**Kick-off: 60 cm aquarium with cabinet**

Pet and furniture retailers want a complete first aquarium for homes: a covered, lit glass tank on a flat-pack cabinet with a door. We plan 20,000 sets a year.

**Tank**
- Standard 600 x 300 mm glass footprint, so that trade accessories fit. At least 45 litres to the brim.
- Tank floor 750 to 950 mm above the room floor, for seated viewing.
- Feeding with one hand through a clear opening of at least 50 x 40 mm. Its cover stays open by itself and survives a 20 N pull.
- The top comes off without tools for cleaning. A 10 N finger sinks it 2 mm at most.
- Light of 5 to 10 W, with no more than 24 V at or behind the tank. It must survive splashes and condensation.

**Cabinet**
- Carries 800 N from the filled tank for years. The surface under the tank sags 2 mm at most.
- Cabinet parts weigh no more than 20 kg, so that one person can carry them.
- One adult builds it with a screwdriver.
- The door opens at least 90 degrees, stays shut by itself and survives a 50 N pull at the handle.

**Room and surroundings**
- At most 700 mm wide and 1300 mm high, and 420 mm from the wall to the foremost point with the door shut.
- Cables and two 22 mm filter hoses run from the covered tank into the cabinet, behind it, with the set in its place at the wall.
- Homes with children: it must not tip over.
- Damp rooms, spilled water, and up to 40 C in transport and storage.

**Maker**

We are a mid-sized aquarium and furniture firm. Between our own shop and regular suppliers we can call on glass, electronics, plastics moulding and extrusion, sheet metal, casting, turning, woodworking, upholstery, plating and painting.

---

## What the water asks for

The 600 x 300 mm footprint is fixed. With 5 mm panes and a 300 mm high glass body, the inside is 590 x 290 x 295 mm, or 50 litres.

Water presses with 9.81 x 0.295 = 2.9 kPa at the bottom. A long pane, free at its top and twice as long as high, bends to 0.32 x 0.0029 x 295² / 5² = 3.2 MPa. A 4 mm pane would reach 5.0 MPa, about the limit usual in aquarium building, so I take 5 mm.

The water pushes a long pane outward with 252 N. Its 1 mm silicone joints cover about 5,900 mm², so they carry 0.04 MPa. Fillets inside the corners make a second seal.

The cabinet is 850 mm high, which puts the tank's inside floor at 858 mm.

## Keeping the top flat within 20 kg

The 800 N load goes through the top plate into the sides and fixed fronts, then through the bottom plate into four feet. The front edge is the difficult place, because the door leaves it open. I treat the front half of the plate as a simple beam, with 2,500 MPa for MDF.

| Choice | Taken | Alternative | Why the alternative loses |
|---|---|---|---|
| Front | One 362 mm door between two 119 mm fixed fronts | Two doors over the full width | The free span grows from 366 to 568 mm, and the sag from 0.3 to 1.8 mm at first, or 7.2 mm after years |
| Top plate | 25 mm | 16 mm, like the other panels | After years the front edge sags 4.8 mm instead of 1.3 mm |
| Other panels | 16 mm | 19 mm, or 12 mm | 19 mm brings the cabinet to nearly 22 kg; 12 mm cannot hold a 12.5 mm deep cam bore |
| Back | Two rails 100 mm high | Full 16 mm back | Adds 4 kg, which makes about 23 kg, and blocks the hoses |
| Joints | Cams and dowels | Screws through the panels | Heads would show outside and lie under the tank |
| Tank support | Frame with two braces | Frame open in the middle | The bottom pane's stress rises from 3.3 to 7.7 MPa under 800 N |
| Lamp | Set through the lid | Hung under a closed lid | Its heat would stay in the damp air under the lid |

The top plate covers 0.19 m² and the other panels 1.23 m²: (0.19 x 0.025 + 1.23 x 0.016) x 750 = 18.3 kg. Fittings add about 0.5 kg and the holder for adapter and strip 0.3 kg, which makes 19.1 kg.

The upper rail props the plate's rear edge. As a beam 568 mm long under 400 N it sags 0.3 mm. Each side and its fixed front form an L, which braces the cabinet.

Under years of load in damp air MDF sags about four times as far as at first. The front edge of a 16 mm top plate sags 1.2 mm at first and would reach 1.2 x 4 = 4.8 mm. The top plate is therefore 25 mm thick, which leaves 4.8 x (16/25)³ = 1.3 mm and adds about 1.3 kg.

## Joints that a buyer can close

Sixteen cams draw the panels together and 18 dowels take the shear. Cam bores are 15 mm across, 12.5 mm deep and 34 mm from the edge, leaving 3.5 mm of board. The side's drilling is symmetrical end for end, so one piece serves left and right.

The door hangs on two bought, self-closing cup hinges 540 mm apart and shuts against a stop under the top plate. They open to 105 degrees.

## Glass and plastic that grow differently

The base frame is ABS. At 40 C, 20 K above assembly, it outgrows the glass by 81e-6 x 300 x 20 = 0.49 mm at each end. A hard bond would resist this, so the pane lies dry on the frame and a silicone bead joins their edges. Above the frame's rounded inside corner the bead is at least 1.6 mm thick and strains 30 %.

## A lid with the lamp as its spine

A rim sits on the glass and a loose lid lies in it. The lamp's slot is 499 mm long in a 581 mm lid and would leave it limp. The aluminium lamp housing therefore bridges the slot, and eight hooks of the lid stand on its barbs.

The housing's top flange lies in room air. At 10 W/m²K, 7 W through 0.55 x 0.044 m² warms it by 29 K at most. Ten strings of three LEDs take about 60 mA each at 12 V.

The feeding flap turns on two moulded pins. At 105 degrees a lip under its tail meets two tabs, and its weight holds it there. The clear opening is then about 65 x 53 mm.

## Wall, hoses and cord

Filled, the centre of mass lies about 0.9 m up and the feet bear some 150 mm from the middle, so the set tips at about 9 degrees. A bracket ties the upper rail to the wall and leaves 50 mm for hoses. It goes on before the tank, because the empty cabinet tips at 19.1 x 9.81 x 150 / 768 = 37 N or less at the knob.

The lamp's lead hangs in a drip loop and plugs into a socket clamped to the upper rail.

On the cabinet floor a large spill could reach switch, adapter and the socket strip it needs, which is not supplied. A holder on the upper rail therefore carries them 748 - 31 = 717 mm above that floor, higher than the hoses' way in. Its roof reaches 5 mm past its floor, to shed drips. It takes a strip of up to 250 x 60 x 45 mm, standing on edge with the adapter plugged in from the front.

## Pieces and how they are made

At 20,000 sets a year, moulds and dies are justified for the shaped plastic and metal parts.

| Pieces | Material | Process | What it asks of the shape |
|---|---|---|---|
| Plates, sides, fronts, rails, door | Moisture-resistant MDF | Sawn, bored, chamfered, lacquered | Rectangles, stock drill sizes |
| Base frame, rim, lid, flap, door stop, lamp caps | ABS | Injection moulded | Even walls, draft, thin ribs |
| Feet | PP | Injection moulded | Hollow, ribbed |
| Knob | Zinc | Die-cast, tapped, tumbled, nickel plated | Hollow back, draft |
| Lamp housing | Aluminium 6063-T6 | Extruded, sawn, milled, powder coated | One constant section |
| Lamp cover | Clear polycarbonate | Extruded, sawn | Plain strip |
| Mains holder | ABS | Extruded, sawn, drilled | One constant section |
| LED board | FR4 | Assembled, coated | All parts on one side |

Bought: cut and ground panes, silicone, cams, bolts, dowels, hinges, screws, wall bracket, cable gland, P-clamp, two-core cord, plug and socket, cord switch and mains adapter.

## Order of assembly

**At the factory**
1. Lay the bottom pane in its frame and gun the bead.
2. Stand and seal the four walls, then bond on the rim.
3. Fit board, lead and cover into the lamp housing, seal it and screw on the caps.
4. Snap flap and lamp into the lid.

**At home**
1. Fit feet, bolts and dowels to the bottom plate.
2. Join each front to its side, then lock the rails between the sides.
3. Lock this body to the bottom plate, then add the top plate.
4. Fit socket and mains holder to the upper rail, lay switch, adapter and strip in the holder, and hang the door.
5. Fix the bracket to rail and wall.
6. Set on the tank, then the lid, and plug in the lamp.

## Check against the brief

| Target | Verdict |
|---|---|
| 600 x 300 mm footprint, 45 litres | Met: 50 litres |
| Tank floor at 750 to 950 mm | Met: 858 mm |
| Feeding opening 50 x 40 mm, stays open | Met: about 65 x 53 mm, held at 105 degrees |
| 20 N on the feeding cover | To be tested; the flap's lip reaches 12 MPa if its whole width shares the load |
| Top off without tools | Met: unplug the lead and lift |
| 10 N sinks the top 2 mm at most | To be tested; about 1 mm expected |
| 5 to 10 W, 24 V at most | Met: 7 W, 12 V |
| Lamp survives splashes and condensation | To be tested |
| 800 N for years, 2 mm sag | To be tested; 0.3 mm expected at first, and about 1.3 mm once the MDF has crept |
| Cabinet 20 kg | To be weighed: 19.1 kg expected, and MDF's density varies |
| Built with a screwdriver | Missed at a masonry wall, where the fixing needs a drill: will the retailers allow that one tool? The rest to be tested; tight dowels may need a hammer |
| Door opens 90 degrees, stays shut | Met: 105 degrees, sprung hinges |
| 50 N at the handle | To be tested; forced past its end stop, the door pulls each hinge-arm screw with about 300 N |
| 700 wide, 1300 high, 420 from the wall | Met: 610, 1166 and 372 mm |
| Cables and two 22 mm hoses | Cables met: notches 26 mm wide, and 50 mm free behind the cabinet. Hoses to be tested: the buyer cuts out a marked field in the lid, and they turn sharply over the rim. From field to wall the radius is (111 - 22) / 2 = 45 mm at most, where a plain hose is likely to kink, so the set needs a rigid bend for each, which isn't in the model yet |
| Must not tip over | To be tested; depends on the wall and its fixing. Wall screw and plug aren't in the model yet and must be chosen for each kind of wall |
| Damp, spills, 40 C | To be tested; switch, adapter and strip lie under a roof, 717 mm above the cabinet floor |

These weak spots stay open:
- MDF swells where water gets through the lacquer. Its cover on edges and bores must be settled by soaking samples.
- The cam bolts have only 11 mm of thread, and the dowels' fit will scatter. Pull-out force and bore tolerance have to be worked out for the chosen MDF.
- Water can enter the joint between lid and lamp; the board relies on the lamp's own seal. If that leaks, the seal itself must be redesigned, as a gasket in the joint would not keep the tank's damp air from it.
- The lamp is sealed for life and is changed as a unit.
- The strip is the buyer's own, and one that is too big for the holder may end up on the cabinet floor, where a spill can reach it. Will the retailers add a strip that fits, or print the size limit on the box?

design.py (build123d, millimetres) builds the pieces and their assembly, and ends with product, the parts list, where each made piece names the folder of its shop programs. Its other words: bodies: what moves as one, the first standing still; joins: how the copies of a body hold; joints: a tree, each at 0 in the pose drawn; holds_by: the pair that keeps a setting, or hand, or load; stops: copies that meet at the end of a range; cables: drawn only; order: each copy with the way it comes from, and how far; show: about six seconds of the product at work; in_place: wound, tied or threaded where it sits; carries: the load of its use; yearly: how many are made in a year; spec: the ratings, loads, sizes and flows of such a product; turn: leaves its place by turning. Part 1 of 2:

FILE: design.py
"""Aquarium of 54 litres gross with a lit hood, on a flat-pack cabinet with one door."""
from collections import namedtuple
from math import cos, radians, sin, tan

from build123d import *


# Cabinet
WIDTH, DEPTH, HEIGHT = 610, 310, 850
BOARD, TOP_BOARD = 16, 25  # the top plate is thicker, as MDF creeps under the tank
EDGE = 0.5  # chamfer round both faces of each panel
FOOT_D, FOOT_H, FOOT_ROUND = 55, 15, 5
FOOT_X, FOOT_Y = 263, (DEPTH - FOOT_D) / 2  # flush with the plate against tipping
OVERHANG = 3  # of the plates at the ends; at the rear too
SETBACK = 6  # of the fronts, behind the plates' edge
REVEAL = 2  # the sides stand in behind the fronts
DOOR_W, DOOR_GAP = 362, 2
RAIL_H, RAIL_INSET = 100, 10  # two back rails
KNOB_D, KNOB_L = 20, 18
KNOB_IN, KNOB_DOWN = 50, 55  # from the door's free edge and top
KNOB_THREAD, KNOB_TAPPED, KNOB_CORE, KNOB_DRILLED = 4, 11, 3.3, 14  # M4
STOP_X, STOP_PITCH, STOP_BACK = 140, 24, 11  # door stop
SEAT = 3  # plastic under the screw heads of feet, stop and mains holder
BRACKET_W, BRACKET_T = 30, 2.5  # anti-tip bracket
WALL_GAP = 50  # the room it leaves for mains plugs, 16/22 filter hoses and a skirting board
BRACKET_SCREWS = [(0, -38), (0, -16)]  # from the middle of the upper rail

UPRIGHT = HEIGHT - FOOT_H - BOARD - TOP_BOARD
MID_Z = FOOT_H + BOARD + UPRIGHT / 2
DOOR_H = UPRIGHT - 2 * DOOR_GAP
FRONT_IN, FRONT_OUT = DOOR_W / 2 + DOOR_GAP, WIDTH / 2 - OVERHANG
FRONT_BACK = -DEPTH / 2 + SETBACK + BOARD  # inner face of fronts and door
SIDE_IN = FRONT_OUT - REVEAL - BOARD  # inner face of a side
SIDE_REAR = DEPTH / 2 - OVERHANG
RAIL_IN = SIDE_REAR - RAIL_INSET - BOARD
RAIL_OUT = RAIL_IN + BOARD
RAIL_Z = (UPRIGHT - RAIL_H) / 2

# Fittings, to the 32 mm furniture system: 15 mm cams and 8 x 30 dowels
CAM_D, CAM_DEEP, CAM_EDGE = 15, 12.5, 34
BOLT_PILOT, BOLT_THREAD, BOLT_GRIP, PASSAGE = 5, 6, 11, 8
DOWEL_D, DOWEL_L, DOWEL_IN, DOWEL_TIGHT = 8, 30, 10, 0.06
BORE_DEEP = 12.5  # blind bores in a face
PILOT = 2.5  # for 3.5 mm wood screws
SIDE_CAMS, SIDE_DOWEL = (-64, 96), 16  # along a side's ends
FRONT_CAM, FRONT_DOWEL, RAIL_DOWEL = 288, 215, 32

# Inline cup hinge: 35 mm cup, 48/6 screw pattern, plate holes 32 apart
CUP_D, CUP_DEEP, CUP_EDGE = 35, 12, 21.5
CUP_SCREWS = [(6, -24), (6, 24)]
PLATE_SCREWS = [(-60, -16), (-60, 16)]
HINGE_Z, HINGE_LEAF, DOOR_OPEN = 270, 2, 105
HINGE_X, HINGE_Y = -DOOR_W / 2 + CUP_EDGE, FRONT_BACK - BOARD / 2

# Tank
TANK_L, TANK_W, TANK_H = 600, 300, 300
GLASS, JOINT = 5, 1  # a pane, and the silicone between two panes
BEAD, FLOOR_BEAD = 3, 5  # silicone fillets inside the corners
FLARE, FLARE_H = 10, 55  # the fillet widens into the bottom corners
FRAME_H, FRAME_LEDGE = 26, 17
FRAME_FLOOR, FRAME_ROOM = 3, 2  # under and round the glass
BRACE_X, BRACE_W = 124, 25
TAB_L, TAB_ROOT, TAB_TIP = 16, 50, 20
GLASS_Z = HEIGHT + FRAME_FLOOR

# Hood
WALL, RIB, DRAFT, ROOT = 2.5, 1.5, 1, 1  # mouldings; ROOT rounds their inside corners
SKIRT, RIM_TOP = 29, 13.5
RIM_ABOVE, RIM_RIB_PITCH = 10, 100  # ribs in the rim bear on the glass
LID_H, LID_PLAY, LID_LEDGE = 12, 1.2, 9  # lid's edge wall and its seat
OPENING_L, OPENING_W = WIDTH - 2 * RIM_TOP, DEPTH - 2 * RIM_TOP
LID_L, LID_W = OPENING_L - 2 * LID_PLAY, OPENING_W - 2 * LID_PLAY
NOTCH_X, NOTCH_W, NOTCH_L, NOTCH_R = 255, 26, 28, 8
KNOCKOUT_W, KNOCKOUT_L, KNOCKOUT_DEEP = 48, 48, 0.5
FLAP_W, FLAP_PLAY, TAIL_PLAY = 86, 0.7, 1.3
FLAP_Y, FLAP_L, FLAP_TAIL = -62, 73, 7  # its pivot, and its length before and behind it
FINGER_D, FINGER_Y, FINGER_ROUND = 24, -50, 1.5
HATCH_X = FLAP_W / 2 + FLAP_PLAY
PIN_D, PIN_L, PIN_PLAY, FLAP_OPEN = 4.5, 5, 0.2, 105
PIN_DROP, EAR_H, EAR_L = 2.5, 6, 12  # the pins stand on ears that run out forward under the flap
KEEPER_L, KEEPER_T, KEEPER_NOSE = 20, 2, 1.4  # a spring arm of the lid snaps over each pin's end
KEEPER_X = FLAP_W / 2 + PIN_L + PIN_PLAY
HEEL_H, HEEL_T = 18, 3  # a lip under the flap's tail swings up against two tabs of the lid
HEEL_TIP = FLAP_TAIL - HEEL_T + HEEL_H * tan(radians(DRAFT))
CATCH_T = PIN_DROP + HEEL_TIP * sin(radians(FLAP_OPEN)) + (HEEL_H - PIN_DROP) * cos(radians(FLAP_OPEN))
CATCH_L, CATCH_W, CATCH_Y = 11, 16, FLAP_Y - 21  # the tabs
HOOD_Z = GLASS_Z + TANK_H + RIM_ABOVE

# Lamp: its aluminium housing is also the lid's spine
LAMP_L, LAMP_W, LAMP_WALL = 550, 44, 2.5
BODY_L, BODY_W, BODY_H, BODY_WALL = 480, 34, 20, 2  # the part below the lid
BARB, BARB_H = 1, 2  # outside each leg: the lid's hooks stand on the lower one, the upper one centres it
CHANNEL = BODY_W - 2 * BODY_WALL
VOID_H, PORT_D, PORT_Y = 6.5, 2.3, 13.5  # a hollow with two screw ports lies above the sealed room
PCB_L, PCB_W, PCB_T, PCB_Z = 450, 18, 1.6, -VOID_H - BODY_WALL
VOLTS, LED_STRINGS, LED_PITCH = 12, 10, 14  # three LEDs to a string
SOCKET_X = PCB_L / 2 - 5.5  # side-entry JST PH socket, in line with the gland
LIP_W, LIP_T, COVER_T = 4, 1.5, 3  # the cover is laid from below onto a lip of each leg
STEP_H, COVER_PLAY = 0.8, 0.3  # a step on the lip centres it
BOND, END_BOND = 2.5, 3  # sealant beside the cover and under the caps, thick enough for the cover's growth
COVER_W = CHANNEL - 2 * BOND
CORD_D, CORD_Z = 3.5, -13
GLAND_THREAD, GLAND_GRIP, GLAND_L = 8, 10, 15  # M8 x 1.25 with the long thread
GLAND_END = BODY_L / 2 + END_BOND + GLAND_GRIP + GLAND_L
COUPLER_D, COUPLER_L = 12, 35  # plug and socket in the lead
CLAMP_X, CLAMP_T, CLAMP_SCREW = 120, 1.2, 14  # a P-clamp holds the socket on the upper rail, above the drip loop
SWITCH_L, SWITCH_X, ADAPTER_L, ADAPTER_X, STORE_Y = 60, -10, 70, -105, 60  # both lie in the mains holder
HOLDER_L, HOLDER_X, HOLDER_D, HOLDER_LIP = 260, -70, 130, 8  # a roofed channel on the upper rail, with room for a strip
HOLDER_LOW, HOLDER_HIGH, HOLDER_PITCH = -30, 46, 180  # from the middle of the rail; between its screws

# The lid round the lamp
SLOT_END, SLOT_PLAY = 4, 0.3  # room for the caps' screw heads, and beside the barbs
SLOT_L, SLOT_W = BODY_L + 2 * (END_BOND + WALL + SLOT_END), BODY_W + 2 * (BARB + SLOT_PLAY)
BAY_X, BAY_W = GLAND_END + 2, 15  # the slot runs on for the gland
LID_RIB_Y, LID_RIB_H, LEDGE_RIB_PITCH = SLOT_W / 2 + 4.5, 18, 18  # ribs under the lid
HOOK_W, HOOK_T, HOOK_TAPER = 14, 1.6, 0.3  # eight hooks hold the lamp in and hang the slot's edges on it
HOOK_XS, HOOK_Z = (-150, -50, 50, 150), BARB_H + SLOT_PLAY - BODY_H
CLIP_X, CLIP_YS, CLIP_Z = NOTCH_X + 5, (55, 85), -6  # two forks pinch the cord under the lid

# A panel lies with its inner face at z = 0. Bores are (x, y, diameter, depth);
# cams and dowels are places on its edges, with z pointing into the panel.
Panel = namedtuple("Panel", "length y0 y1 bores cams dowels outer_bores thick", defaults=[(), (), (), BOARD])
BOTH = (-1, 1)


def on_edge(x, y, inward):
    return Plane((x, y, -BOARD / 2), x_dir=(0, 0, 1), z_dir=inward).location


def on_ends(length, ys):
    return [on_edge(s * length / 2, y, (-s, 0, 0)) for s in BOTH for y in ys]


def bored(d, points, depth=BORE_DEEP):
    return [(x, y, d, depth) for x, y in points]


def cam_bores(panel):
    centres = [(place * Pos(0, 0, CAM_EDGE)).position for place in panel.cams]
    return bored(CAM_D, [(c.X, c.Y) for c in centres], CAM_DEEP)


def edge_bores(panel):
    return ([(place, PASSAGE, CAM_EDGE) for place in panel.cams]
            + [(place, DOWEL_D, DOWEL_L - DOWEL_IN + 1) for place in panel.dowels])


SIDE_MID, RAIL_MID = SIDE_IN + BOARD / 2, RAIL_IN + BOARD / 2
FEET = [(i * FOOT_X, j * FOOT_Y) for i in BOTH for j in BOTH]
STOP_SCREWS = [(STOP_X + s * STOP_PITCH / 2, FRONT_BACK + STOP_BACK) for s in BOTH]
HOLDER_SCREWS = [(s * HOLDER_PITCH / 2, (HOLDER_LOW + HOLDER_HIGH) / 2) for s in BOTH]
KNOB_X, KNOB_Z = DOOR_W / 2 - KNOB_IN, DOOR_H / 2 - KNOB_DOWN
PLATE_BORES = (bored(BOLT_PILOT, [(s * SIDE_MID, y) for s in BOTH for y in SIDE_CAMS])
               + bored(DOWEL_D, [(s * SIDE_MID, SIDE_DOWEL) for s in BOTH], DOWEL_IN)
               + bored(DOWEL_D, [(s * FRONT_DOWEL, HINGE_Y) for s in BOTH], DOWEL_IN))

BOTTOM = Panel(WIDTH, -DEPTH / 2, DEPTH / 2, PLATE_BORES, outer_bores=bored(PILOT, FEET))
TOP = Panel(WIDTH, -DEPTH / 2, DEPTH / 2, PLATE_BORES + bored(PILOT, [(-x, y) for x, y in STOP_SCREWS]),
            thick=TOP_BOARD)
SIDE = Panel(UPRIGHT, FRONT_BACK, SIDE_REAR,
             bored(BOLT_PILOT, [(s * RAIL_Z, RAIL_MID) for s in BOTH])
             + bored(DOWEL_D, [(s * RAIL_Z + t * RAIL_DOWEL, RAIL_MID) for s in BOTH for t in BOTH], DOWEL_IN),
             cams=on_ends(UPRIGHT, SIDE_CAMS) + [on_edge(s * FRONT_CAM, FRONT_BACK, (0, 1, 0)) for s in BOTH],
             dowels=on_ends(UPRIGHT, [SIDE_DOWEL]) + [on_edge(0, FRONT_BACK, (0, 1, 0))])
FRONT = Panel(UPRIGHT, -FRONT_OUT, -FRONT_IN,
              bored(BOLT_PILOT, [(s * FRONT_CAM, -SIDE_MID) for s in BOTH]) + bored(DOWEL_D, [(0, -SIDE_MID)], DOWEL_IN),
              dowels=on_ends(UPRIGHT, [-FRONT_DOWEL]))
HINGE_FRONT = FRONT._replace(
    bores=FRONT.bores + bored(PILOT, [(s * HINGE_Z + z, HINGE_X + x) for s in BOTH for x, z in PLATE_SCREWS]))
RAIL = Panel(2 * SIDE_IN, -RAIL_H / 2, RAIL_H / 2,
             bored(PILOT, [(CLAMP_X, CLAMP_SCREW)] + [(HOLDER_X + x, y) for x, y in HOLDER_SCREWS]),
             cams=on_ends(2 * SIDE_IN, [0]), dowels=on_ends(2 * SIDE_IN, [-RAIL_DOWEL, RAIL_DOWEL]),
             outer_bores=bored(PILOT, BRACKET_SCREWS))
DOOR = Panel(DOOR_H, -DOOR_W / 2, DOOR_W / 2,
             bored(CUP_D, [(s * HINGE_Z, HINGE_X) for s in BOTH])
             + bored(PILOT, [(s * HINGE_Z + z, HINGE_X + x) for s in BOTH for x, z in CUP_SCREWS])
             + bored(KNOB_THREAD + 0.5, [(KNOB_Z, KNOB_X)], BOARD))

UP = (Align.CENTER, Align.CENTER, Align.MIN)
DOWN = (Align.CENTER, Align.CENTER, Align.MAX)


def drafted(w, d, z0, z1, r=0, at=((0, 0),), taper=DRAFT, mode=Mode.ADD):
    """Blocks of w x d at z0 that narrow toward z1; with no d they are round."""
    for x, y in at:
        with BuildSketch(Plane((x, y, z0), x_dir=(1, 0, 0), z_dir=(0, 0, z1 - z0))) as outline:
            if not d:
                Circle(w / 2)
            elif r:
                RectangleRounded(w, d, r)
            else:
                Rectangle(w, d)
        extrude(outline.sketch, abs(z1 - z0), taper=taper, mode=mode)


def edges_at(builder, z):
    return builder.edges().filter_by(lambda edge: all(abs((edge @ t).Z - z) < 0.01 for t in (0, 0.5, 1)))



def board(panel):
    with BuildPart() as part:
        with Locations((0, (panel.y0 + panel.y1) / 2)):
            Box(panel.length, panel.y1 - panel.y0, panel.thick, align=DOWN)
        chamfer(part.edges().filter_by(Axis.Z, reverse=True), EDGE)
        for x, y, d, depth in panel.bores + cam_bores(panel):
            with Locations((x, y)):
                Cylinder(d / 2, depth, align=DOWN, mode=Mode.SUBTRACT)
        for x, y, d, depth in panel.outer_bores:
            with Locations((x, y, -panel.thick)):
                Cylinder(d / 2, depth, align=UP, mode=Mode.SUBTRACT)
        for place, d, depth in edge_bores(panel):
            with Locations(place):
                Cylinder(d / 2, depth, align=UP, mode=Mode.SUBTRACT)
    return part.part


def make_bottom_plate():
    return board(BOTTOM)


def make_top_plate():
    return board(TOP)


def make_side():
    return board(SIDE)


def make_hinge_front():
    return board(HINGE_FRONT)


def make_fixed_front():
    return board(FRONT)


def make_back_rail():
    return board(RAIL)


def make_door():
    return board(DOOR)


def make_foot():
    well_d, ribs = 10, 3  # screw well and ribs
    with BuildPart() as foot:
        drafted(FOOT_D, 0, FOOT_H, 0)
        fillet(foot.edges().sort_by(Axis.Z)[0], FOOT_ROUND)
        drafted(FOOT_D - 2 * WALL, 0, FOOT_H, WALL, mode=Mode.SUBTRACT)
        fillet(edges_at(foot, WALL), FOOT_ROUND - WALL)
        drafted(well_d + 2 * WALL, 0, WALL, FOOT_H)
        with BuildSketch(Plane.XY.offset(WALL)):
            with PolarLocations(0, ribs, angular_range=180):
                Rectangle(FOOT_D - WALL, RIB + 0.3)
        extrude(amount=FOOT_H - WALL, taper=0.5)
        drafted(well_d, 0, 0, FOOT_H - SEAT, mode=Mode.SUBTRACT)
        with Locations(Pos(0, 0, FOOT_H - SEAT) * Rot(180, 0, 0)):
            CounterSinkHole(2, 3.5, counter_sink_angle=90)
    return foot.part


def make_knob_casting():
    boss_d, face = 8.5, 3  # hollow back with a boss
    with BuildPart() as knob:
        drafted(KNOB_D, 0, 0, KNOB_L)
        fillet(knob.edges().sort_by(Axis.Z)[-1], 1)
        drafted(KNOB_D - 4, 0, 0, KNOB_L - face, taper=1.5, mode=Mode.SUBTRACT)
        drafted(boss_d, 0, KNOB_L - face, 0, taper=1.5)
        fillet(edges_at(knob, KNOB_L - face), ROOT)
        drafted(3.1, 0, 0, 12, taper=1.5, mode=Mode.SUBTRACT)
    return knob.part


def make_knob():
    with BuildPart() as knob:
        add(make_knob_casting())
        Cylinder(KNOB_CORE / 2, KNOB_DRILLED, align=UP, mode=Mode.SUBTRACT)
        Cylinder(KNOB_THREAD / 2, KNOB_TAPPED, align=UP, mode=Mode.SUBTRACT)
    return knob.part


def make_door_stop():
    """An angle with a gusset; the door shuts against its face at y = 0."""
    length, reach, drop = STOP_PITCH + 16, STOP_BACK + 8, 14
    with BuildPart() as stop:
        drafted(length, reach, 0, -SEAT, r=1, at=[(0, reach / 2)], taper=0)
        drafted(length - 2, SEAT, -SEAT, -drop, r=1, at=[(0, SEAT / 2)])
        drafted(2, reach - 4, -SEAT, 4 - drop, at=[(0, reach / 2 - 1)])
        with Locations(Pos(0, STOP_BACK, -SEAT) * Rot(180, 0, 0)), GridLocations(STOP_PITCH, 0, 2, 1):
            CounterSinkHole(2, 3.5, counter_sink_angle=90)
    return stop.part


def make_mains_holder():
    """A channel under a roof; its back lies on the rail at z = 0, and y points up."""
    floor, roof, front = HOLDER_LOW + SEAT, HOLDER_HIGH - SEAT, HOLDER_D - 5  # the roof reaches past the floor
    with BuildPart() as holder:
        with BuildSketch(Plane.YZ):
            Polygon((HOLDER_LOW, 0), (HOLDER_HIGH, 0), (HOLDER_HIGH, HOLDER_D), (roof, HOLDER_D), (roof, SEAT),
                    (floor, SEAT), (floor, front - SEAT), (floor + HOLDER_LIP, front - SEAT),
                    (floor + HOLDER_LIP, front), (HOLDER_LOW, front), align=None)
        extrude(amount=HOLDER_L / 2, both=True)
        with Locations(*[(x, y, SEAT) for x, y in HOLDER_SCREWS]):
            CounterSinkHole(2, 3.5, counter_sink_angle=90)
    return holder.part


# ---- Tank

def make_base_frame():
    inner_l, inner_w = TANK_L + 2 * FRAME_ROOM, TANK_W + 2 * FRAME_ROOM
    window_l, window_w = TANK_L - 2 * FRAME_LEDGE, TANK_W - 2 * FRAME_LEDGE
    with BuildPart() as frame:
        drafted(inner_l + 2 * WALL, inner_w + 2 * WALL, FRAME_H, 0, r=4)
        drafted(inner_l, inner_w, FRAME_H, FRAME_FLOOR, r=2, mode=Mode.SUBTRACT)
        fillet(edges_at(frame, FRAME_FLOOR), ROOT / 2)  # small, so that the pane lies clear of it
        with BuildSketch() as windows:
            Rectangle(window_l, window_w)
            with GridLocations(2 * BRACE_X, 0, 2, 1):
                Rectangle(BRACE_W, window_w, mode=Mode.SUBTRACT)
            with PolarLocations((window_l - TAB_L) / 2, 2):
                Polygon((TAB_L, -TAB_ROOT / 2), (TAB_L, TAB_ROOT / 2), (0, TAB_TIP / 2), (0, -TAB_TIP / 2),
                        align=Align.CENTER, mode=Mode.SUBTRACT)
            fillet(windows.vertices(), 4)
        extrude(amount=FRAME_FLOOR, mode=Mode.SUBTRACT)
    return frame.part


def pane(x, y, z):
    with BuildPart() as glass:
        Box(x, y, z, align=UP)
    return glass.part


def make_bottom_pane():
    return pane(TANK_L, TANK_W, GLASS)


def make_long_pane():
    return pane(TANK_L, GLASS, TANK_H - GLASS - JOINT)


def make_end_pane():
    return pane(GLASS, TANK_W - 2 * (GLASS + JOINT), TANK_H - GLASS - JOINT)


def make_frame_bead():
    """The cured sealant between the bottom pane's edge and the frame's wall; it takes up the frame's growth"""
    with BuildPart() as bead:
        with Locations((0, 0, FRAME_FLOOR)):
            Box(TANK_L + 2 * FRAME_ROOM, TANK_W + 2 * FRAME_ROOM, GLASS, align=UP)
            add(make_bottom_pane(), mode=Mode.SUBTRACT)
        add(make_base_frame(), mode=Mode.SUBTRACT)
    return bead.part


LONG_PANES = [Pos(0, s * (TANK_W - GLASS) / 2, GLASS + JOINT) for s in BOTH]
END_PANES = [Pos(s * (TANK_L - GLASS) / 2, 0, GLASS + JOINT) for s in BOTH]


def make_seams():
    """The cured silicone: a layer in each joint and a fillet in each corner."""
    inner_l, inner_w = TANK_L - 2 * GLASS, TANK_W - 2 * GLASS
    with BuildPart(Plane.XY.offset(GLASS)) as water:
        Box(inner_l, inner_w, TANK_H, align=UP)
        chamfer(water.edges().group_by(Axis.Z)[0], FLOOR_BEAD)
        with GridLocations(inner_l, inner_w, 2, 2):
            Box(BEAD * 2 ** 0.5, BEAD * 2 ** 0.5, TANK_H, rotation=(0, 0, 45), align=UP, mode=Mode.SUBTRACT)
            Cone(FLARE, 1, FLARE_H, align=UP, mode=Mode.SUBTRACT)
    with BuildPart() as seams:
        with Locations((0, 0, GLASS)):
            Box(TANK_L, TANK_W, TANK_H - GLASS, align=UP)
        add(water.part, mode=Mode.SUBTRACT)
        with Locations(*LONG_PANES):
            add(make_long_pane(), mode=Mode.SUBTRACT)
        with Locations(*END_PANES):
            add(make_end_pane(), mode=Mode.SUBTRACT)
    return seams.part


# ---- Hood: rim, lid and lamp all have the hood's top face at z = 0

NOTCHES = [(s * NOTCH_X, OPENING_W / 2) for s in BOTH]

def make_hood_rim():
    span = RIM_TOP - WALL  # of the ribs across the channel
    rib_x, rib_y = (WIDTH - RIM_TOP) / 2, (DEPTH - RIM_TOP) / 2
    with BuildPart() as rim:
        drafted(WIDTH, DEPTH, -SKIRT, 0, r=4)
        fillet(rim.edges().group_by(Axis.Z)[-1], 2)
        drafted(WIDTH - 2 * WALL, DEPTH - 2 * WALL, -SKIRT, -WALL, r=2, mode=Mode.SUBTRACT)
        drafted(OPENING_L + 2 * WALL, OPENING_W + 2 * WALL, -WALL, -LID_H - WALL, r=6.5)
        fillet(edges_at(rim, -WALL), ROOT)
        drafted(RIB, span, -WALL, -RIM_ABOVE, at=[(n * RIM_RIB_PITCH, s * rib_y) for n in range(-2, 3) for s in BOTH])
        drafted(span, RIB, -WALL, -RIM_ABOVE, at=[(s * rib_x, n * RIM_RIB_PITCH) for n in range(-1, 2) for s in BOTH])
        drafted(NOTCH_W + 2 * WALL, span, -WALL, -RIM_ABOVE, at=[(x, rib_y) for x, _ in NOTCHES])
        drafted(OPENING_L, OPENING_W, 0, -LID_H, r=4, mode=Mode.SUBTRACT)
        drafted(NOTCH_W, 2 * NOTCH_L, 0, WALL - RIM_ABOVE, at=NOTCHES, mode=Mode.SUBTRACT)
        drafted(OPENING_L - 2 * LID_LEDGE, OPENING_W - 2 * LID_LEDGE, -LID_H, -SKIRT, r=4, mode=Mode.SUBTRACT)
    return rim.part


def hook():
    """Hangs from the slot's rear edge and leans in over the lamp's barb."""
    with BuildPart() as finger:
        for z, y, less in ((-WALL, SLOT_W / 2, 0), (HOOK_Z, BODY_W / 2 + 0.1, HOOK_TAPER)):
            with BuildSketch(Plane.XY.offset(z)), Locations((0, y)):
                Rectangle(HOOK_W - 2 * less, HOOK_T - less, align=(Align.CENTER, Align.MIN))
        loft()
    return finger.part

def make_lid():
    hatch_front, hatch_rear = FLAP_Y - FLAP_L - FLAP_PLAY, FLAP_Y + FLAP_TAIL + TAIL_PLAY
    edge_y, keeper_y, slit = (LID_W - WALL) / 2, FLAP_Y - 3, KEEPER_NOSE + 0.2
    with BuildPart() as lid:
        drafted(LID_L, LID_W, -LID_H, 0, r=4)
        drafted(LID_L - 2 * WALL, LID_W - 2 * WALL, -LID_H, -WALL, r=2, mode=Mode.SUBTRACT)
        fillet(edges_at(lid, -WALL), ROOT)
        # Ribs beside slot and hatch; their ends are shallower, to clear the cord and the rim's ledge
        for short, depth in ((0, LID_H - WALL), (25, LID_RIB_H)):
            drafted(LID_L - WALL - 2 * short, RIB, -WALL, -depth, at=[(0, s * LID_RIB_Y) for s in BOTH], taper=0.5)
            drafted(WALL, edge_y - short - LID_RIB_Y, -WALL, -depth, taper=0.5,
                    at=[(s * (HATCH_X + WALL / 2), (short - edge_y - LID_RIB_Y) / 2) for s in BOTH])
        with Locations(*[(x, 0) for x in HOOK_XS]), PolarLocations(0, 2):
            add(hook())
        # Ledge, tabs and keepers for the flap; two slits set each keeper free
        drafted(FLAP_W / 2, 8, -WALL, -WALL - 2, at=[(0, hatch_front)])
        drafted(RIB, 7.5, -WALL, 1 - LID_H, at=[(n * LEDGE_RIB_PITCH, hatch_front) for n in (-1, 0, 1)])
        drafted(CATCH_L + 2, CATCH_W, -WALL, -WALL - CATCH_T, r=1,
                at=[(s * (HATCH_X + 1 - CATCH_L / 2), CATCH_Y) for s in BOTH])
        drafted(KEEPER_T, -keeper_y - LID_RIB_Y, -WALL, -WALL - PIN_DROP - PIN_D / 2,
                at=[(s * (KEEPER_X + KEEPER_T / 2), (keeper_y - LID_RIB_Y) / 2) for s in BOTH])
        with BuildSketch():
            with Locations((HATCH_X + WALL, keeper_y - slit)):
                Rectangle(KEEPER_X + KEEPER_T + slit - HATCH_X - WALL, FLAP_Y + KEEPER_L - keeper_y + slit, align=Align.MIN)
            with Locations((KEEPER_X, keeper_y)):
                Rectangle(KEEPER_T, 2 * KEEPER_L, align=Align.MIN, mode=Mode.SUBTRACT)
            mirror(about=Plane.YZ)
            RectangleRounded(SLOT_L, SLOT_W, 1)
            with Locations((BAY_X / 2, 0)):
                RectangleRounded(BAY_X, BAY_W, 3)
            with Locations((0, (hatch_front + hatch_rear) / 2)):
                Rectangle(2 * HATCH_X, hatch_rear - hatch_front)
        extrude(amount=-WALL, mode=Mode.SUBTRACT)
        add(cradles(), mode=Mode.SUBTRACT)
        with BuildSketch(Plane.XZ.offset(-FLAP_Y)):  # the keepers' noses, with their lead-in
            Polygon((KEEPER_X, 0), (KEEPER_X - KEEPER_NOSE, 0.5 - WALL), (KEEPER_X - KEEPER_NOSE, -WALL), (KEEPER_X, -WALL),
                    align=None)
            mirror(about=Plane.YZ)
        extrude(amount=PIN_D / 2, both=True)
        clips = [(CLIP_X, y) for y in CLIP_YS]
        drafted(CORD_D + 2 * WALL, RIB, -WALL, CLIP_Z - 5, at=clips)
        drafted(CORD_D - 0.2, 2 * RIB, CLIP_Z - 5, -WALL, at=clips, taper=0.5, mode=Mode.SUBTRACT)
        # Cable notches, each in a sunk field that marks how far it may be cut out for hoses
        drafted(KNOCKOUT_W, 2 * KNOCKOUT_L, 0, -KNOCKOUT_DEEP, r=NOTCH_R, at=NOTCHES, mode=Mode.SUBTRACT)
        drafted(NOTCH_W, 2 * NOTCH_L, 0, -LID_H, r=NOTCH_R, at=NOTCHES, mode=Mode.SUBTRACT)
    return lid.part


def cradles():
    """The room that the flap's pins drop into, across both walls of the hatch."""
    with BuildPart() as room:
        with BuildSketch(Plane.YZ), Locations((FLAP_Y, 0)):
            SlotCenterToCenter(2 * (WALL + PIN_DROP), PIN_D + 2 * PIN_PLAY, rotation=90)
        extrude(amount=HATCH_X + WALL, both=True)
    return room.part


def make_flap():
    """Its underside lies at z = 0 and its pivot at y = 0."""
    ear_x = HATCH_X - PIN_PLAY - WALL / 2  # the ears also guide it between the hatch's walls
    with BuildPart() as flap:
        drafted(FLAP_W, FLAP_L + FLAP_TAIL, 0, WALL, r=1, at=[(0, (FLAP_TAIL - FLAP_L) / 2)])
        fillet(flap.edges().group_by(Axis.Z)[-1], 0.8)
        for s in BOTH:
            for z, thick, front in ((0, WALL, EAR_L), (-EAR_H, WALL - 0.2, PIN_D / 2)):
                with BuildSketch(Plane.XY.offset(z)), Locations((s * ear_x, FLAP_TAIL - 1)):
                    Rectangle(thick, FLAP_TAIL - 1 + front, align=(Align.CENTER, Align.MAX))
            loft()
        with Locations((0, 0, -PIN_DROP)), GridLocations(FLAP_W + PIN_L, 0, 2, 1):
            Cylinder(PIN_D / 2, PIN_L, rotation=(0, 90, 0))
        drafted(FLAP_W - 2, HEEL_T, 0, -HEEL_H, r=1, at=[(0, FLAP_TAIL - HEEL_T / 2)])
        drafted(FINGER_D + 4, 0, 0, -4, at=[(0, FINGER_Y)])
        drafted(FINGER_D, 0, -4, WALL, at=[(0, FINGER_Y)], mode=Mode.SUBTRACT)
        fillet(flap.edges().filter_by(GeomType.CIRCLE).group_by(Axis.Z)[-1].sort_by(SortBy.RADIUS)[-1], FINGER_ROUND)
    return flap.part


def lamp_section():
    inner, outer, seat, step = CHANNEL / 2, BODY_W / 2, COVER_T - BODY_H, COVER_W / 2 + COVER_PLAY
    with BuildSketch() as section:
        Polygon((0, 0), (0, PCB_Z), (inner, PCB_Z), (inner, seat + LIP_T), (inner - LIP_W, seat + LIP_T),
                (inner - LIP_W, seat), (step, seat), (step, seat - STEP_H), (inner, seat - STEP_H), (inner, -BODY_H),
                (outer + BARB / 2, -BODY_H), (outer + BARB, BARB / 2 - BODY_H), (outer + BARB, BARB_H - BODY_H),
                (outer, BARB_H - BODY_H), (outer, -BARB_H), (outer + BARB, -BARB_H), (outer + BARB, 0), align=None)
        mirror(about=Plane.YZ)
        with Locations((0, LAMP_WALL / 2)):
            RectangleRounded(LAMP_W, LAMP_WALL, 0.5)
        with Locations((0, -VOID_H / 2)):
            RectangleRounded(2 * (PORT_Y - 2), VOID_H, 1, mode=Mode.SUBTRACT)
            Rectangle(2 * PORT_Y, PORT_D / 2, mode=Mode.SUBTRACT)
            with GridLocations(2 * PORT_Y, 0, 2, 1):
                Circle(PORT_D / 2, mode=Mode.SUBTRACT)
    return section.sketch


def make_lamp_housing():
    with BuildPart() as housing:
        extrude(Plane.YZ * lamp_section(), LAMP_L / 2, both=True)
        with GridLocations(LAMP_L, 0, 2, 1):  # the body is cut back for the caps and the gland
            Box(LAMP_L - BODY_L, LAMP_W, BODY_H, align=DOWN, mode=Mode.SUBTRACT)
    return housing.part


def make_lamp_cover():
    with BuildPart() as cover:
        Box(BODY_L, COVER_W, COVER_T, align=UP)
    return cover.part


def make_led_board():
    with BuildPart() as pcb:
        Box(PCB_L, PCB_W, PCB_T, align=UP)
    return pcb.part


CAPS = [Plane((s * (BODY_L / 2 + END_BOND), 0, CORD_Z), x_dir=(0, s, 0), z_dir=(s, 0, 0)).location for s in BOTH]
CAP_SCREWS = [(s * PORT_Y, -VOID_H / 2 - CORD_Z) for s in BOTH]


def make_end_cap():
    """A plate on a stand-off, which shuts the hollow and sets the sealant's thickness; z is the cord's axis, outward."""
    stand_off = [(0, CAP_SCREWS[0][1])]
    with BuildPart() as cap:
        drafted(BODY_W, BODY_H, 0, WALL, r=0.5, at=[(0, -CORD_Z - BODY_H / 2)], taper=0)
        drafted(BODY_W - 0.5, VOID_H - 0.5, 0, -END_BOND, r=2.5, at=stand_off)
        drafted(2 * PORT_Y - 6, VOID_H - 3, -END_BOND, 0, r=1, at=stand_off, mode=Mode.SUBTRACT)
        with Locations(*CAP_SCREWS):
            Hole(1.6)
    return cap.part


def make_cord_cap_moulding():
    with BuildPart() as cap:
        add(make_end_cap())
        drafted(GLAND_THREAD + 2 * WALL, 0, WALL, GLAND_GRIP)
        drafted(6.5, 0, 0, GLAND_GRIP, mode=Mode.SUBTRACT)
    return cap.part


def make_cord_cap():
    with BuildPart() as cap:
        add(make_cord_cap_moulding())
        Hole(GLAND_THREAD / 2)
    return cap.part


def make_lamp_seal():
    """The cured sealant: a bead gunned into the open gap at each side of the cover, and a bed under each cap"""
    with BuildPart(Plane.XY.offset(-BODY_H)) as seal:
        with GridLocations(0, CHANNEL - BOND, 1, 2):
            Box(BODY_L, BOND, COVER_T - STEP_H, align=UP)
        with GridLocations(BODY_L + END_BOND, 0, 2, 1):
            Box(END_BOND, BODY_W, BODY_H - VOID_H, align=UP)
        with Locations((BODY_L / 2, 0, BODY_H + CORD_Z)):
            Cylinder(CORD_D / 2, 2 * END_BOND, rotation=(0, 90, 0), mode=Mode.SUBTRACT)
    return seal.part


# ---- Bought fittings and units

HEAD_D, NECK_D, HEAD_UNDER = 6.5, 3.5, CAM_EDGE - 2.25
BRACKET_HOLES = [Pos(x, BRACKET_T, z) * Rot(-90, 0, 0) for x, z in BRACKET_SCREWS]


def make_cam_bolt():
    with BuildPart() as bolt:
        Cylinder(BOLT_THREAD / 2, BOLT_GRIP, align=DOWN)
        Cylinder(3.5, CAM_EDGE - CAM_D / 2 - 0.5, align=UP)
        Cylinder(NECK_D / 2, HEAD_UNDER, align=UP)
        with Locations((0, 0, HEAD_UNDER)):
            Cylinder(HEAD_D / 2, 3, align=UP)
    return bolt.part


def make_cam():
    """As locked: the bolt comes from -x and its head bears on the eccentric wall."""
    top = CAM_DEEP - BOARD / 2
    with BuildPart(Plane.XY.offset(-top)) as cam:
        Cylinder(CAM_D / 2 - 0.1, CAM_DEEP, align=UP)
        with BuildSketch(Plane.XY.offset(-top)):
            with Locations((2, 0)):
                Circle(5)
            with Locations((CAM_D / 2, 0)):
                Rectangle(CAM_D / 2, HEAD_D + 1)
        extrude(amount=top + HEAD_D / 2 + 0.5, mode=Mode.SUBTRACT)
        with Locations((0, (CAM_D - HEAD_D) / 2 - 0.2, top)):
            Box(CAM_D, CAM_D, NECK_D + 0.3, mode=Mode.SUBTRACT)
        with Locations((0, 0, CAM_DEEP)), PolarLocations(0, 2, angular_range=180):
            Box(7, 1.4, 3, align=DOWN, mode=Mode.SUBTRACT)
    return cam.part


def make_dowel():
    with BuildPart(Plane.XY.offset(-DOWEL_IN)) as dowel:
        Cylinder((DOWEL_D + DOWEL_TIGHT) / 2, DOWEL_L, align=UP)  # over its flutes
        chamfer(dowel.edges().filter_by(GeomType.CIRCLE), 1)
    return dowel.part


ARM_W, ARM_T, ARM_R, ARM_ANGLE, POCKET = 12, 3, 26, 41.9, 30
LEAF_PLANE = Plane((0, BOARD / 2 + HINGE_LEAF, 0), x_dir=(1, 0, 0), z_dir=(0, 1, 0))


def make_hinge_cup():
    """Cup and arm turn about z; the door's inner face lies at y = BOARD / 2."""
    with BuildPart(LEAF_PLANE) as cup:
        Cylinder(CUP_D / 2 - 0.2, CUP_DEEP + HINGE_LEAF, align=DOWN)
        Box(CUP_D, CUP_D, HINGE_LEAF, align=DOWN, mode=Mode.SUBTRACT)
        with BuildSketch(LEAF_PLANE * Pos(CUP_SCREWS[0][0], 0)):
            RectangleRounded(16, 62, 6)
        extrude(amount=-HINGE_LEAF)
        Box(POCKET, ARM_W + 0.2, CUP_DEEP + HINGE_LEAF - 0.8, align=DOWN, mode=Mode.SUBTRACT)
        with Locations((0, 0, -BOARD / 2 - HINGE_LEAF)):
            Cylinder(1.5, ARM_W + 2, rotation=(90, 0, 0))
        with Locations(*CUP_SCREWS):
            CounterSinkHole(2, 3.5, counter_sink_angle=90)
    return cup.part


def make_hinge_arm():
    plate_x = PLATE_SCREWS[0][0]
    with BuildPart() as arm:
        with BuildSketch():
            Circle(ARM_R + ARM_T / 2)
            Circle(ARM_R - ARM_T / 2, mode=Mode.SUBTRACT)
            Polygon((0, 0), Vector(60, 0).rotate(Axis.Z, ARM_ANGLE), (-ARM_R, 60), (-ARM_R, BOARD / 2 + HINGE_LEAF),
                    (-ARM_R / 2, BOARD / 2 + HINGE_LEAF), align=None, mode=Mode.INTERSECT)
            with PolarLocations(ARM_R / 2 + 0.5, 1, ARM_ANGLE):
                Rectangle(ARM_R + 1, ARM_T)
            with Locations((plate_x - 15, BOARD / 2 + HINGE_LEAF)):
                Rectangle(-plate_x + 15 - ARM_R + 2, 7, align=Align.MIN)
            Circle(2.8)
            Circle(1.55, mode=Mode.SUBTRACT)
        extrude(amount=ARM_W / 2, both=True)
        with BuildSketch(LEAF_PLANE * Pos(plate_x, 0)):
            RectangleRounded(24, 46, 5)
        extrude(amount=-HINGE_LEAF)
        with Locations(LEAF_PLANE), Locations(*PLATE_SCREWS):
            CounterSinkHole(2, 3.5, counter_sink_angle=90)
    return arm.part


def make_wall_bracket():
    """A Z section: one leg on the rail's back, the other on the wall, where a driver reaches it under the rail."""
    reach, web, leg = DEPTH / 2 + WALL_GAP - RAIL_OUT, -RAIL_H / 2, 28
    with BuildPart() as bracket:
        with BuildSketch(Plane.YZ):
            Polygon((0, web), (reach - BRACKET_T, web), (reach - BRACKET_T, web - leg), (reach, web - leg),
                    (reach, web + BRACKET_T), (BRACKET_T, web + BRACKET_T), (BRACKET_T, -6), (0, -6), align=None)
        extrude(amount=BRACKET_W / 2, both=True)
        with Locations(*BRACKET_HOLES):
            CounterSinkHole(2, 3.5, counter_sink_angle=90)
        with Locations(Pos(0, reach, web - leg + 12) * Rot(90, 0, 0)):
            Hole(2.75)
    return bracket.part


def make_wood_screw():
    with BuildPart() as screw:
        with BuildSketch(Plane.XZ):
            Polygon((0, 0), (0, -14), (0.15, -14), (1.75, -9.8), (1.75, -1.75), (3.5, 0), align=None)
        revolve(axis=Axis.Z)
    return screw.part


def make_knob_screw():
    with BuildPart() as screw:
        Cylinder(4, 3.1, align=UP)
        fillet(screw.edges().sort_by(Axis.Z)[-1], 1.6)
        Cylinder(KNOB_THREAD / 2, 25, align=DOWN)
    return screw.part


def make_cap_screw():
    with BuildPart() as screw:
        with BuildSketch(Plane.XZ):
            Polygon((0, 2.4), (0, -13), (0.3, -13), (1.45, -10.7), (1.45, 0), (2.75, 0), (2.75, 1.4), (1.8, 2.4), align=None)
        revolve(axis=Axis.Z)
    return screw.part


def make_gland():
    with BuildPart() as gland:
        with BuildSketch():
            RegularPolygon(5.5, 6, major_radius=False)
        extrude(amount=3)
        Cylinder(5.25, GLAND_L, align=UP)
        fillet(gland.edges().sort_by(Axis.Z)[-1], 2.5)
        Cylinder(GLAND_THREAD / 2, GLAND_GRIP, align=DOWN)
        Hole(CORD_D / 2)
    return gland.part


def make_lamp_plug():
    """With the socket, a 5.5 x 2.1 DC barrel connector; they meet at z = 0."""
    with BuildPart() as plug:
        Cylinder(COUPLER_D / 2, COUPLER_L, align=UP)
        chamfer(plug.edges().sort_by(Axis.Z)[-1], 2.5)
        Cylinder(2.75, 9.5, align=DOWN)
    return plug.part


def make_cord_socket():
    with BuildPart() as socket:
        Cylinder(COUPLER_D / 2, COUPLER_L, align=DOWN)
        chamfer(socket.edges().sort_by(Axis.Z)[0], 2.5)
        Hole(2.75, 10)
    return socket.part


def make_cord_clamp():
    with BuildPart() as clamp:
        with BuildSketch(Plane.YZ):
            Rectangle(CLAMP_SCREW + 6, 2 * CLAMP_T, align=Align.MIN)
            with Locations((0, COUPLER_D / 2 + CLAMP_T)):
                Circle(COUPLER_D / 2 + CLAMP_T)
                Circle(COUPLER_D / 2, mode=Mode.SUBTRACT)
        extrude(amount=5, both=True)
        with Locations((0, CLAMP_SCREW, 2 * CLAMP_T)):
            CounterSinkHole(2, 3.5, counter_sink_angle=90)
    return clamp.part


def make_cord_switch():
    with BuildPart() as switch:
        Box(SWITCH_L, 26, 18, align=UP)
        fillet(switch.edges().filter_by(Axis.Z), 8)
        Box(18, 11, 22, align=UP)
    return switch.part


def make_adapter():
    with BuildPart() as adapter:
        Box(ADAPTER_L, 42, 30, align=UP)
        fillet(adapter.edges(), 4)
        with BuildSketch(Plane.YZ.offset(-ADAPTER_L / 2) * Pos(0, 15)):
            SlotOverall(35, 14)
        extrude(amount=-18)
        with BuildSketch(Plane.YZ.offset(-ADAPTER_L / 2 - 18) * Pos(0, 15)):
            with GridLocations(19, 0, 2, 1):  # Europlug, EN 50075
                Circle(2)
        extrude(amount=-19)
    return adapter.part


# ---- Places

BOTTOM_AT = Pos(0, 0, FOOT_H + BOARD)
TOP_AT = Pos(0, 0, HEIGHT - TOP_BOARD) * Rot(0, 180, 0)
SIDES_AT = [Pos(s * SIDE_IN, 0, MID_Z) * Rot(0, -s * 90, 0) for s in BOTH]
FRONTS_AT = [Plane((0, FRONT_BACK, MID_Z), x_dir=(0, 0, -s), z_dir=(0, 1, 0)).location for s in BOTH]
RAILS_AT = [Pos(0, RAIL_IN, MID_Z + s * RAIL_Z) * Rot(90, 0, 0) for s in BOTH]
HINGES_AT = [Pos(HINGE_X, HINGE_Y, MID_Z + s * HINGE_Z) for s in BOTH]
UPRIGHTS = [(at, panel) for places, panel in ((SIDES_AT, SIDE), (FRONTS_AT, FRONT), (RAILS_AT, RAIL)) for at in places]
BOLTS_AT = [at * place for at, panel in UPRIGHTS for place in panel.cams]
CAMS_AT = [at * Plane((0, 0, CAM_EDGE), x_dir=(0, 0, 1), z_dir=(1, 0, 0)).location for at in BOLTS_AT]
DOWELS_AT = [at * place for at, panel in UPRIGHTS for place in panel.dowels]
CUP_SCREWS_AT, PLATE_SCREWS_AT = ([at * LEAF_PLANE.location * Pos(*p) for at in HINGES_AT for p in points]
                                  for points in (CUP_SCREWS, PLATE_SCREWS))
BRACKET_AT = Pos(0, RAIL_OUT, MID_Z + RAIL_Z)
KNOB_AT = Pos(KNOB_X, FRONT_BACK - BOARD, MID_Z + KNOB_Z) * Rot(90, 0, 0)
TANK_AT, HOOD_AT = Pos(0, 0, GLASS_Z), Pos(0, 0, HOOD_Z)
CAPS_AT = [HOOD_AT * at for at in CAPS]
CLAMP_AT = RAILS_AT[1] * Pos(CLAMP_X, 0)
COUPLER_AT = CLAMP_AT * Pos(COUPLER_L / 2, 0, COUPLER_D / 2 + CLAMP_T) * Rot(0, 90, 0)

HOLDER_AT, STORE_Z = RAILS_AT[1] * Pos(HOLDER_X, 0), MID_Z + RAIL_Z + HOLDER_LOW + SEAT
SWITCH_AT, ADAPTER_AT = Pos(SWITCH_X, STORE_Y, STORE_Z), Pos(ADAPTER_X, STORE_Y, STORE_Z)

if __name__ == "__main__":
    side, rail, foot, screw = make_side(), make_back_rail(), make_foot(), make_wood_screw()
    bolt, cam, dowel = make_cam_bolt(), make_cam(), make_dowel()
    cup, arm, long_pane, end_pane = make_hinge_cup(), make_hinge_arm(), make_long_pane(), make_end_pane()

    assembly = Compound(children=[
        BOTTOM_AT * make_bottom_plate(),  # Bottom plate-1
        TOP_AT * make_top_plate(),  # Top plate-1
        *[at * side for at in SIDES_AT],  # Side
        FRONTS_AT[0] * make_hinge_front(),  # Hinge front-1
        FRONTS_AT[1] * make_fixed_front(),  # Fixed front-1
        *[at * rail for at in RAILS_AT],  # Back rail
        *[at * bolt for at in BOLTS_AT],  # Cam bolt
        *[at * cam for at in CAMS_AT],  # Cam
        *[at * dowel for at in DOWELS_AT],  # Dowel
        *[Pos(x, y) * foot for x, y in FEET],  # Foot
        *[Pos(x, y, FOOT_H - SEAT) * Rot(180, 0, 0) * screw for x, y in FEET],  # Foot screw
        Pos(STOP_X, FRONT_BACK, HEIGHT - TOP_BOARD) * make_door_stop(),  # Door stop-1
        *[Pos(x, y, HEIGHT - TOP_BOARD - SEAT) * Rot(180, 0, 0) * screw for x, y in STOP_SCREWS],  # Stop screw
        BRACKET_AT * make_wall_bracket(),  # Wall bracket-1
        *[BRACKET_AT * at * screw for at in BRACKET_HOLES],  # Bracket screw
        FRONTS_AT[0] * make_door(),  # Door-1
        KNOB_AT * make_knob(),  # Knob-1
        KNOB_AT * Pos(0, 0, -BOARD) * Rot(180, 0, 0) * make_knob_screw(),  # Knob screw-1
        *[at * cup for at in HINGES_AT],  # Hinge cup
        *[at * arm for at in HINGES_AT],  # Hinge arm
        *[at * screw for at in CUP_SCREWS_AT],  # Cup screw
        *[at * screw for at in PLATE_SCREWS_AT],  # Arm screw
        Pos(0, 0, HEIGHT) * make_base_frame(),  # Base frame-1
        TANK_AT * make_bottom_pane(),  # Bottom pane-1
        Pos(0, 0, HEIGHT) * make_frame_bead(),  # Frame bead-1
        *[TANK_AT * at * long_pane for at in LONG_PANES],  # Long pane
        *[TANK_AT * at * end_pane for at in END_PANES],  # End pane
        TANK_AT * make_seams(),  # Silicone seams-1
        HOOD_AT * make_hood_rim(),  # Hood rim-1
        HOOD_AT * make_lid(),  # Lid-1
        HOOD_AT * Pos(0, FLAP_Y, -WALL) * make_flap(),  # Feeding flap-1
        HOOD_AT * make_lamp_housing(),  # Lamp housing-1
        HOOD_AT * Pos(0, 0, PCB_Z) * Rot(180, 0, 0) * make_led_board(),  # LED board-1
        HOOD_AT * Pos(0, 0, -BODY_H) * make_lamp_cover(),  # Lamp cover-1
        CAPS_AT[0] * make_end_cap(),  # End cap-1
        CAPS_AT[1] * make_cord_cap(),  # Cord cap-1
        *[at * Pos(x, y, WALL) * make_cap_screw() for at in CAPS_AT for x, y in CAP_SCREWS],  # Cap screw
        CAPS_AT[1] * Pos(0, 0, GLAND_GRIP) * make_gland(),  # Cable gland-1
        HOOD_AT * make_lamp_seal(),  # Lamp seal-1
        COUPLER_AT * make_lamp_plug(),  # Lamp plug-1
        COUPLER_AT * make_cord_socket(),  # Cord socket-1
        CLAMP_AT * make_cord_clamp(),  # Cord clamp-1
        CLAMP_AT * Pos(0, CLAMP_SCREW, 2 * CLAMP_T) * screw,  # Clamp screw-1
        HOLDER_AT * make_mains_holder(),  # Mains holder-1
        *[HOLDER_AT * Pos(x, y, SEAT) * screw for x, y in HOLDER_SCREWS],  # Holder screw
        SWITCH_AT * make_cord_switch(),  # Cord switch-1
        ADAPTER_AT * make_adapter(),  # Mains adapter-1
    ])


def copies(name, numbers):
    return [f"{name}-{n}" for n in numbers]


def put(names, way=None, travel=60):
    return {"put": names, "from": way, "travel": travel} if way else {"put": names}


def lock(numbers, *way_in):
    """Each cam drops into its bore over the bolt's head and is given half a turn."""
    steps = []
    for n in numbers:
        bore = Plane(CAMS_AT[n - 1])
        steps.append({"put": [f"Cam-{n}"], "path": [list(bore.z_dir * 150), *way_in],
                      "turn": {"at": list(bore.origin), "axis": list(bore.z_dir), "angle": 180}})
    return steps


def wing(name, front, side, bolts, dowel):
    return {"group": name, "steps": [put([front]), put(copies("Cam bolt", bolts) + [f"Dowel-{dowel}"], REAR),
                                     put([side], REAR), *lock(bolts)]}


def cord(*through):
    return {"d": CORD_D, "finish": "black rubber", "through": [["cabinet", point, way] for point, way in through]}


def made(folder, material, finish):
    return {"folder": folder, "material": material, "finish": finish}


ABOVE, BELOW, LEFT, RIGHT, FORWARD, REAR = [0, 0, 1], [0, 0, -1], [-1, 0, 0], [1, 0, 0], [0, -1, 0], [0, 1, 0]
LACQUER, WHITE = "#e6e8e3 paint", "#e4e5e5 plastic"
# Bolts, cams and dowels are numbered panel by panel, in this order
UPRIGHT_NAMES = ("Side-1", "Side-2", "Hinge front-1", "Fixed front-1", "Back rail-1", "Back rail-2")
DOWELLED = [name for name, (_, panel) in zip(UPRIGHT_NAMES, UPRIGHTS) for _ in panel.dowels]
LOWER_BOLTS, UPPER_BOLTS = (3, 4, 7, 8), (1, 2, 9, 10)
WALL_PANES = copies("Long pane", (1, 2)) + copies("End pane", (1, 2))
HINGE = {"bought": "35 mm inline cup hinge, 105 degrees, self-closing, adjustable",
         "material": "steel DC01", "finish": "nickel"}
NICKEL_PLATED = {"material": "cold-heading steel C10C", "finish": "nickel"}  # screws, plated like the hinges and knob they hold
WHITE_SEALANT = {"bought": "neutral-cure silicone sealant, white", "material": "silicone", "finish": "white rubber"}
FLOAT_GLASS = {"material": "glass", "finish": "clear"}
COUPLER = {"bought": "inline DC plug and socket 5.5 x 2.1, 24 V 2 A, IP67", "finish": "black plastic", "grams": 6}
CORD_X, CORD_Y, LOOP_Z = TANK_L / 2 - 3, DEPTH / 2 + 5, HEIGHT - 2 * RAIL_H
PLUG_END, SOCKET_END = (list((COUPLER_AT * Pos(0, 0, s * COUPLER_L)).position) for s in (1, -1))

product = {
    "name": "Aquarium with single-door cabinet",
    "yearly": 20000,
    "pieces": {
        "Bottom plate": made("bottom_plate", "MDF", LACQUER),
        "Top plate": made("top_plate", "MDF", LACQUER),
        "Side": made("side", "MDF", LACQUER),
        "Hinge front": made("hinge_front", "MDF", LACQUER),
        "Fixed front": made("fixed_front", "MDF", LACQUER),
        "Back rail": made("back_rail", "MDF", LACQUER),
        "Door": made("door", "MDF", LACQUER),
        "Foot": made("foot", "PP", "#2a2b2d plastic"),
        "Door stop": made("door_stop", "ABS", WHITE),
        "Mains holder": made("mains_holder", "ABS", WHITE),
        "Knob": {**made("knob", "zinc", "satin nickel"),
                 "threads": [{"male": False, "d": KNOB_THREAD, "pitch": 0.7, "from": [0, 0, 0], "to": [0, 0, KNOB_TAPPED]}]},
        "Base frame": made("base_frame", "ABS", WHITE),
        "Hood rim": made("hood_rim", "ABS", WHITE),
        "Lid": made("lid", "ABS", WHITE),
        "Feeding flap": made("flap", "ABS", WHITE),
        "Lamp housing": made("lamp_housing", "aluminium 6063-T6", "#d8dada paint"),
        "LED board": made("led_board", "FR4", "white"),
        "Lamp cover": made("lamp_cover", "PC", "clear"),
        "End cap": made("end_cap", "ABS", WHITE),
        "Cord cap": made("cord_cap", "ABS", WHITE),
        "Bottom pane": {"bought": "float glass 600 x 300 x 5, edges ground", **FLOAT_GLASS},
        "Long pane": {"bought": "float glass 600 x 294 x 5, edges ground", **FLOAT_GLASS},
        "End pane": {"bought": "float glass 288 x 294 x 5, edges ground", **FLOAT_GLASS},
        "Silicone seams": {"bought": "aquarium silicone sealant, black", "material": "silicone", "finish": "black rubber"},
        "Frame bead": WHITE_SEALANT,
        "Lamp seal": WHITE_SEALANT,
        "Cam": {"bought": "furniture cam 15 for 16 mm board", "material": "zinc", "finish": "zinc"},
        "Cam bolt": {"bought": "cam connecting bolt 34, 6 mm wood thread", "material": "cold-heading steel C10C",
                     "finish": "zinc steel",
                     "threads": [{"male": True, "d": BOLT_THREAD, "pitch": -2, "from": [0, 0, 0], "to": [0, 0, -BOLT_GRIP]}]},
        "Dowel": {"bought": "fluted beech dowel 8 x 30", "material": "beech", "finish": "beech"},
        "Hinge cup": {**HINGE, "grams": 30},
        "Hinge arm": {**HINGE, "grams": 45},
        **{f"{name} screw": {"bought": "WOOD 3.5x14"} for name in ("Foot", "Stop", "Bracket", "Clamp", "Holder")},
        **{f"{name} screw": {"bought": "WOOD 3.5x14", **NICKEL_PLATED} for name in ("Cup", "Arm")},
        # Filled, the set tips at 9 degrees, so this is screwed to the wall; wall, screw and plug are left out
        "Wall bracket": {"bought": "anti-tip Z bracket 30 x 2.5", "material": "mild steel S235", "finish": "zinc steel"},
        "Knob screw": {"bought": "ISO7045 M4x25", **NICKEL_PLATED},
        "Cap screw": {"bought": "TAPPING 2.9x13", "material": "stainless steel 304", "finish": "stainless steel"},
        "Cable gland": {"bought": "cable gland M8, long thread, IP68", "material": "PA6", "finish": "white plastic",
                        "threads": [{"male": True, "d": GLAND_THREAD, "pitch": 1.25, "from": [0, 0, 0], "to": [0, 0, -GLAND_GRIP]}]},
        "Lamp plug": COUPLER,
        "Cord socket": COUPLER,
        "Cord clamp": {"bought": "nylon P-clamp 12 mm", "material": "PA6", "finish": "white plastic"},
        "Cord switch": {"bought": "inline cord switch 24 V 2 A", "finish": "black plastic", "grams": 20},
        # In use it sits in a socket strip in the mains holder, which is left out
        "Mains adapter": {"bought": "plug-in mains adapter 230 V to 12 V DC 1 A, class II, fused, short-circuit proof",
                          "finish": "black plastic", "grams": 90},
    },
    "bodies": {
        "cabinet": ["Bottom plate-1"],
        "door": ["Door-1", "Knob-1", "Knob screw-1", "Hinge cup-1", "Hinge cup-2", *copies("Cup screw", range(1, 5))],
        "flap": ["Feeding flap-1"],
    },
    "joins": [
        # The dowels grip by their crushed flutes, drawn plain, and are shut in between two panels
        *[[f"Dowel-{n}", name, "press"] for n, name in enumerate(DOWELLED, 1)],
        ["Base frame-1", "Top plate-1", "rests"],
        *[["Silicone seams-1", glass, "glue"] for glass in ["Bottom pane-1", *WALL_PANES]],
        *[["Frame bead-1", part, "glue"] for part in ("Bottom pane-1", "Base frame-1")],
        # The bead of silicone between the glass and the rim's inner wall is left out
        *[["Hood rim-1", glass, "glue"] for glass in WALL_PANES],
        ["Lid-1", "Hood rim-1", "rests"],
        ["Lamp housing-1", "Lid-1", "snap"],
        ["Feeding flap-1", "Lid-1", "snap"],
        ["LED board-1", "Lamp housing-1", "glue"],  # by heat-conducting tape, drawn with no thickness
        *[["Lamp seal-1", part, "glue"] for part in ("Lamp housing-1", "Lamp cover-1", "End cap-1", "Cord cap-1")],
        ["Cable gland-1", "Cord cap-1", "glue"],  # sealant closes and locks its thread
        ["Cord socket-1", "Cord clamp-1", "clamp"],
        ["Cord switch-1", "Mains holder-1", "rests"],
        ["Mains adapter-1", "Mains holder-1", "rests"],
    ],
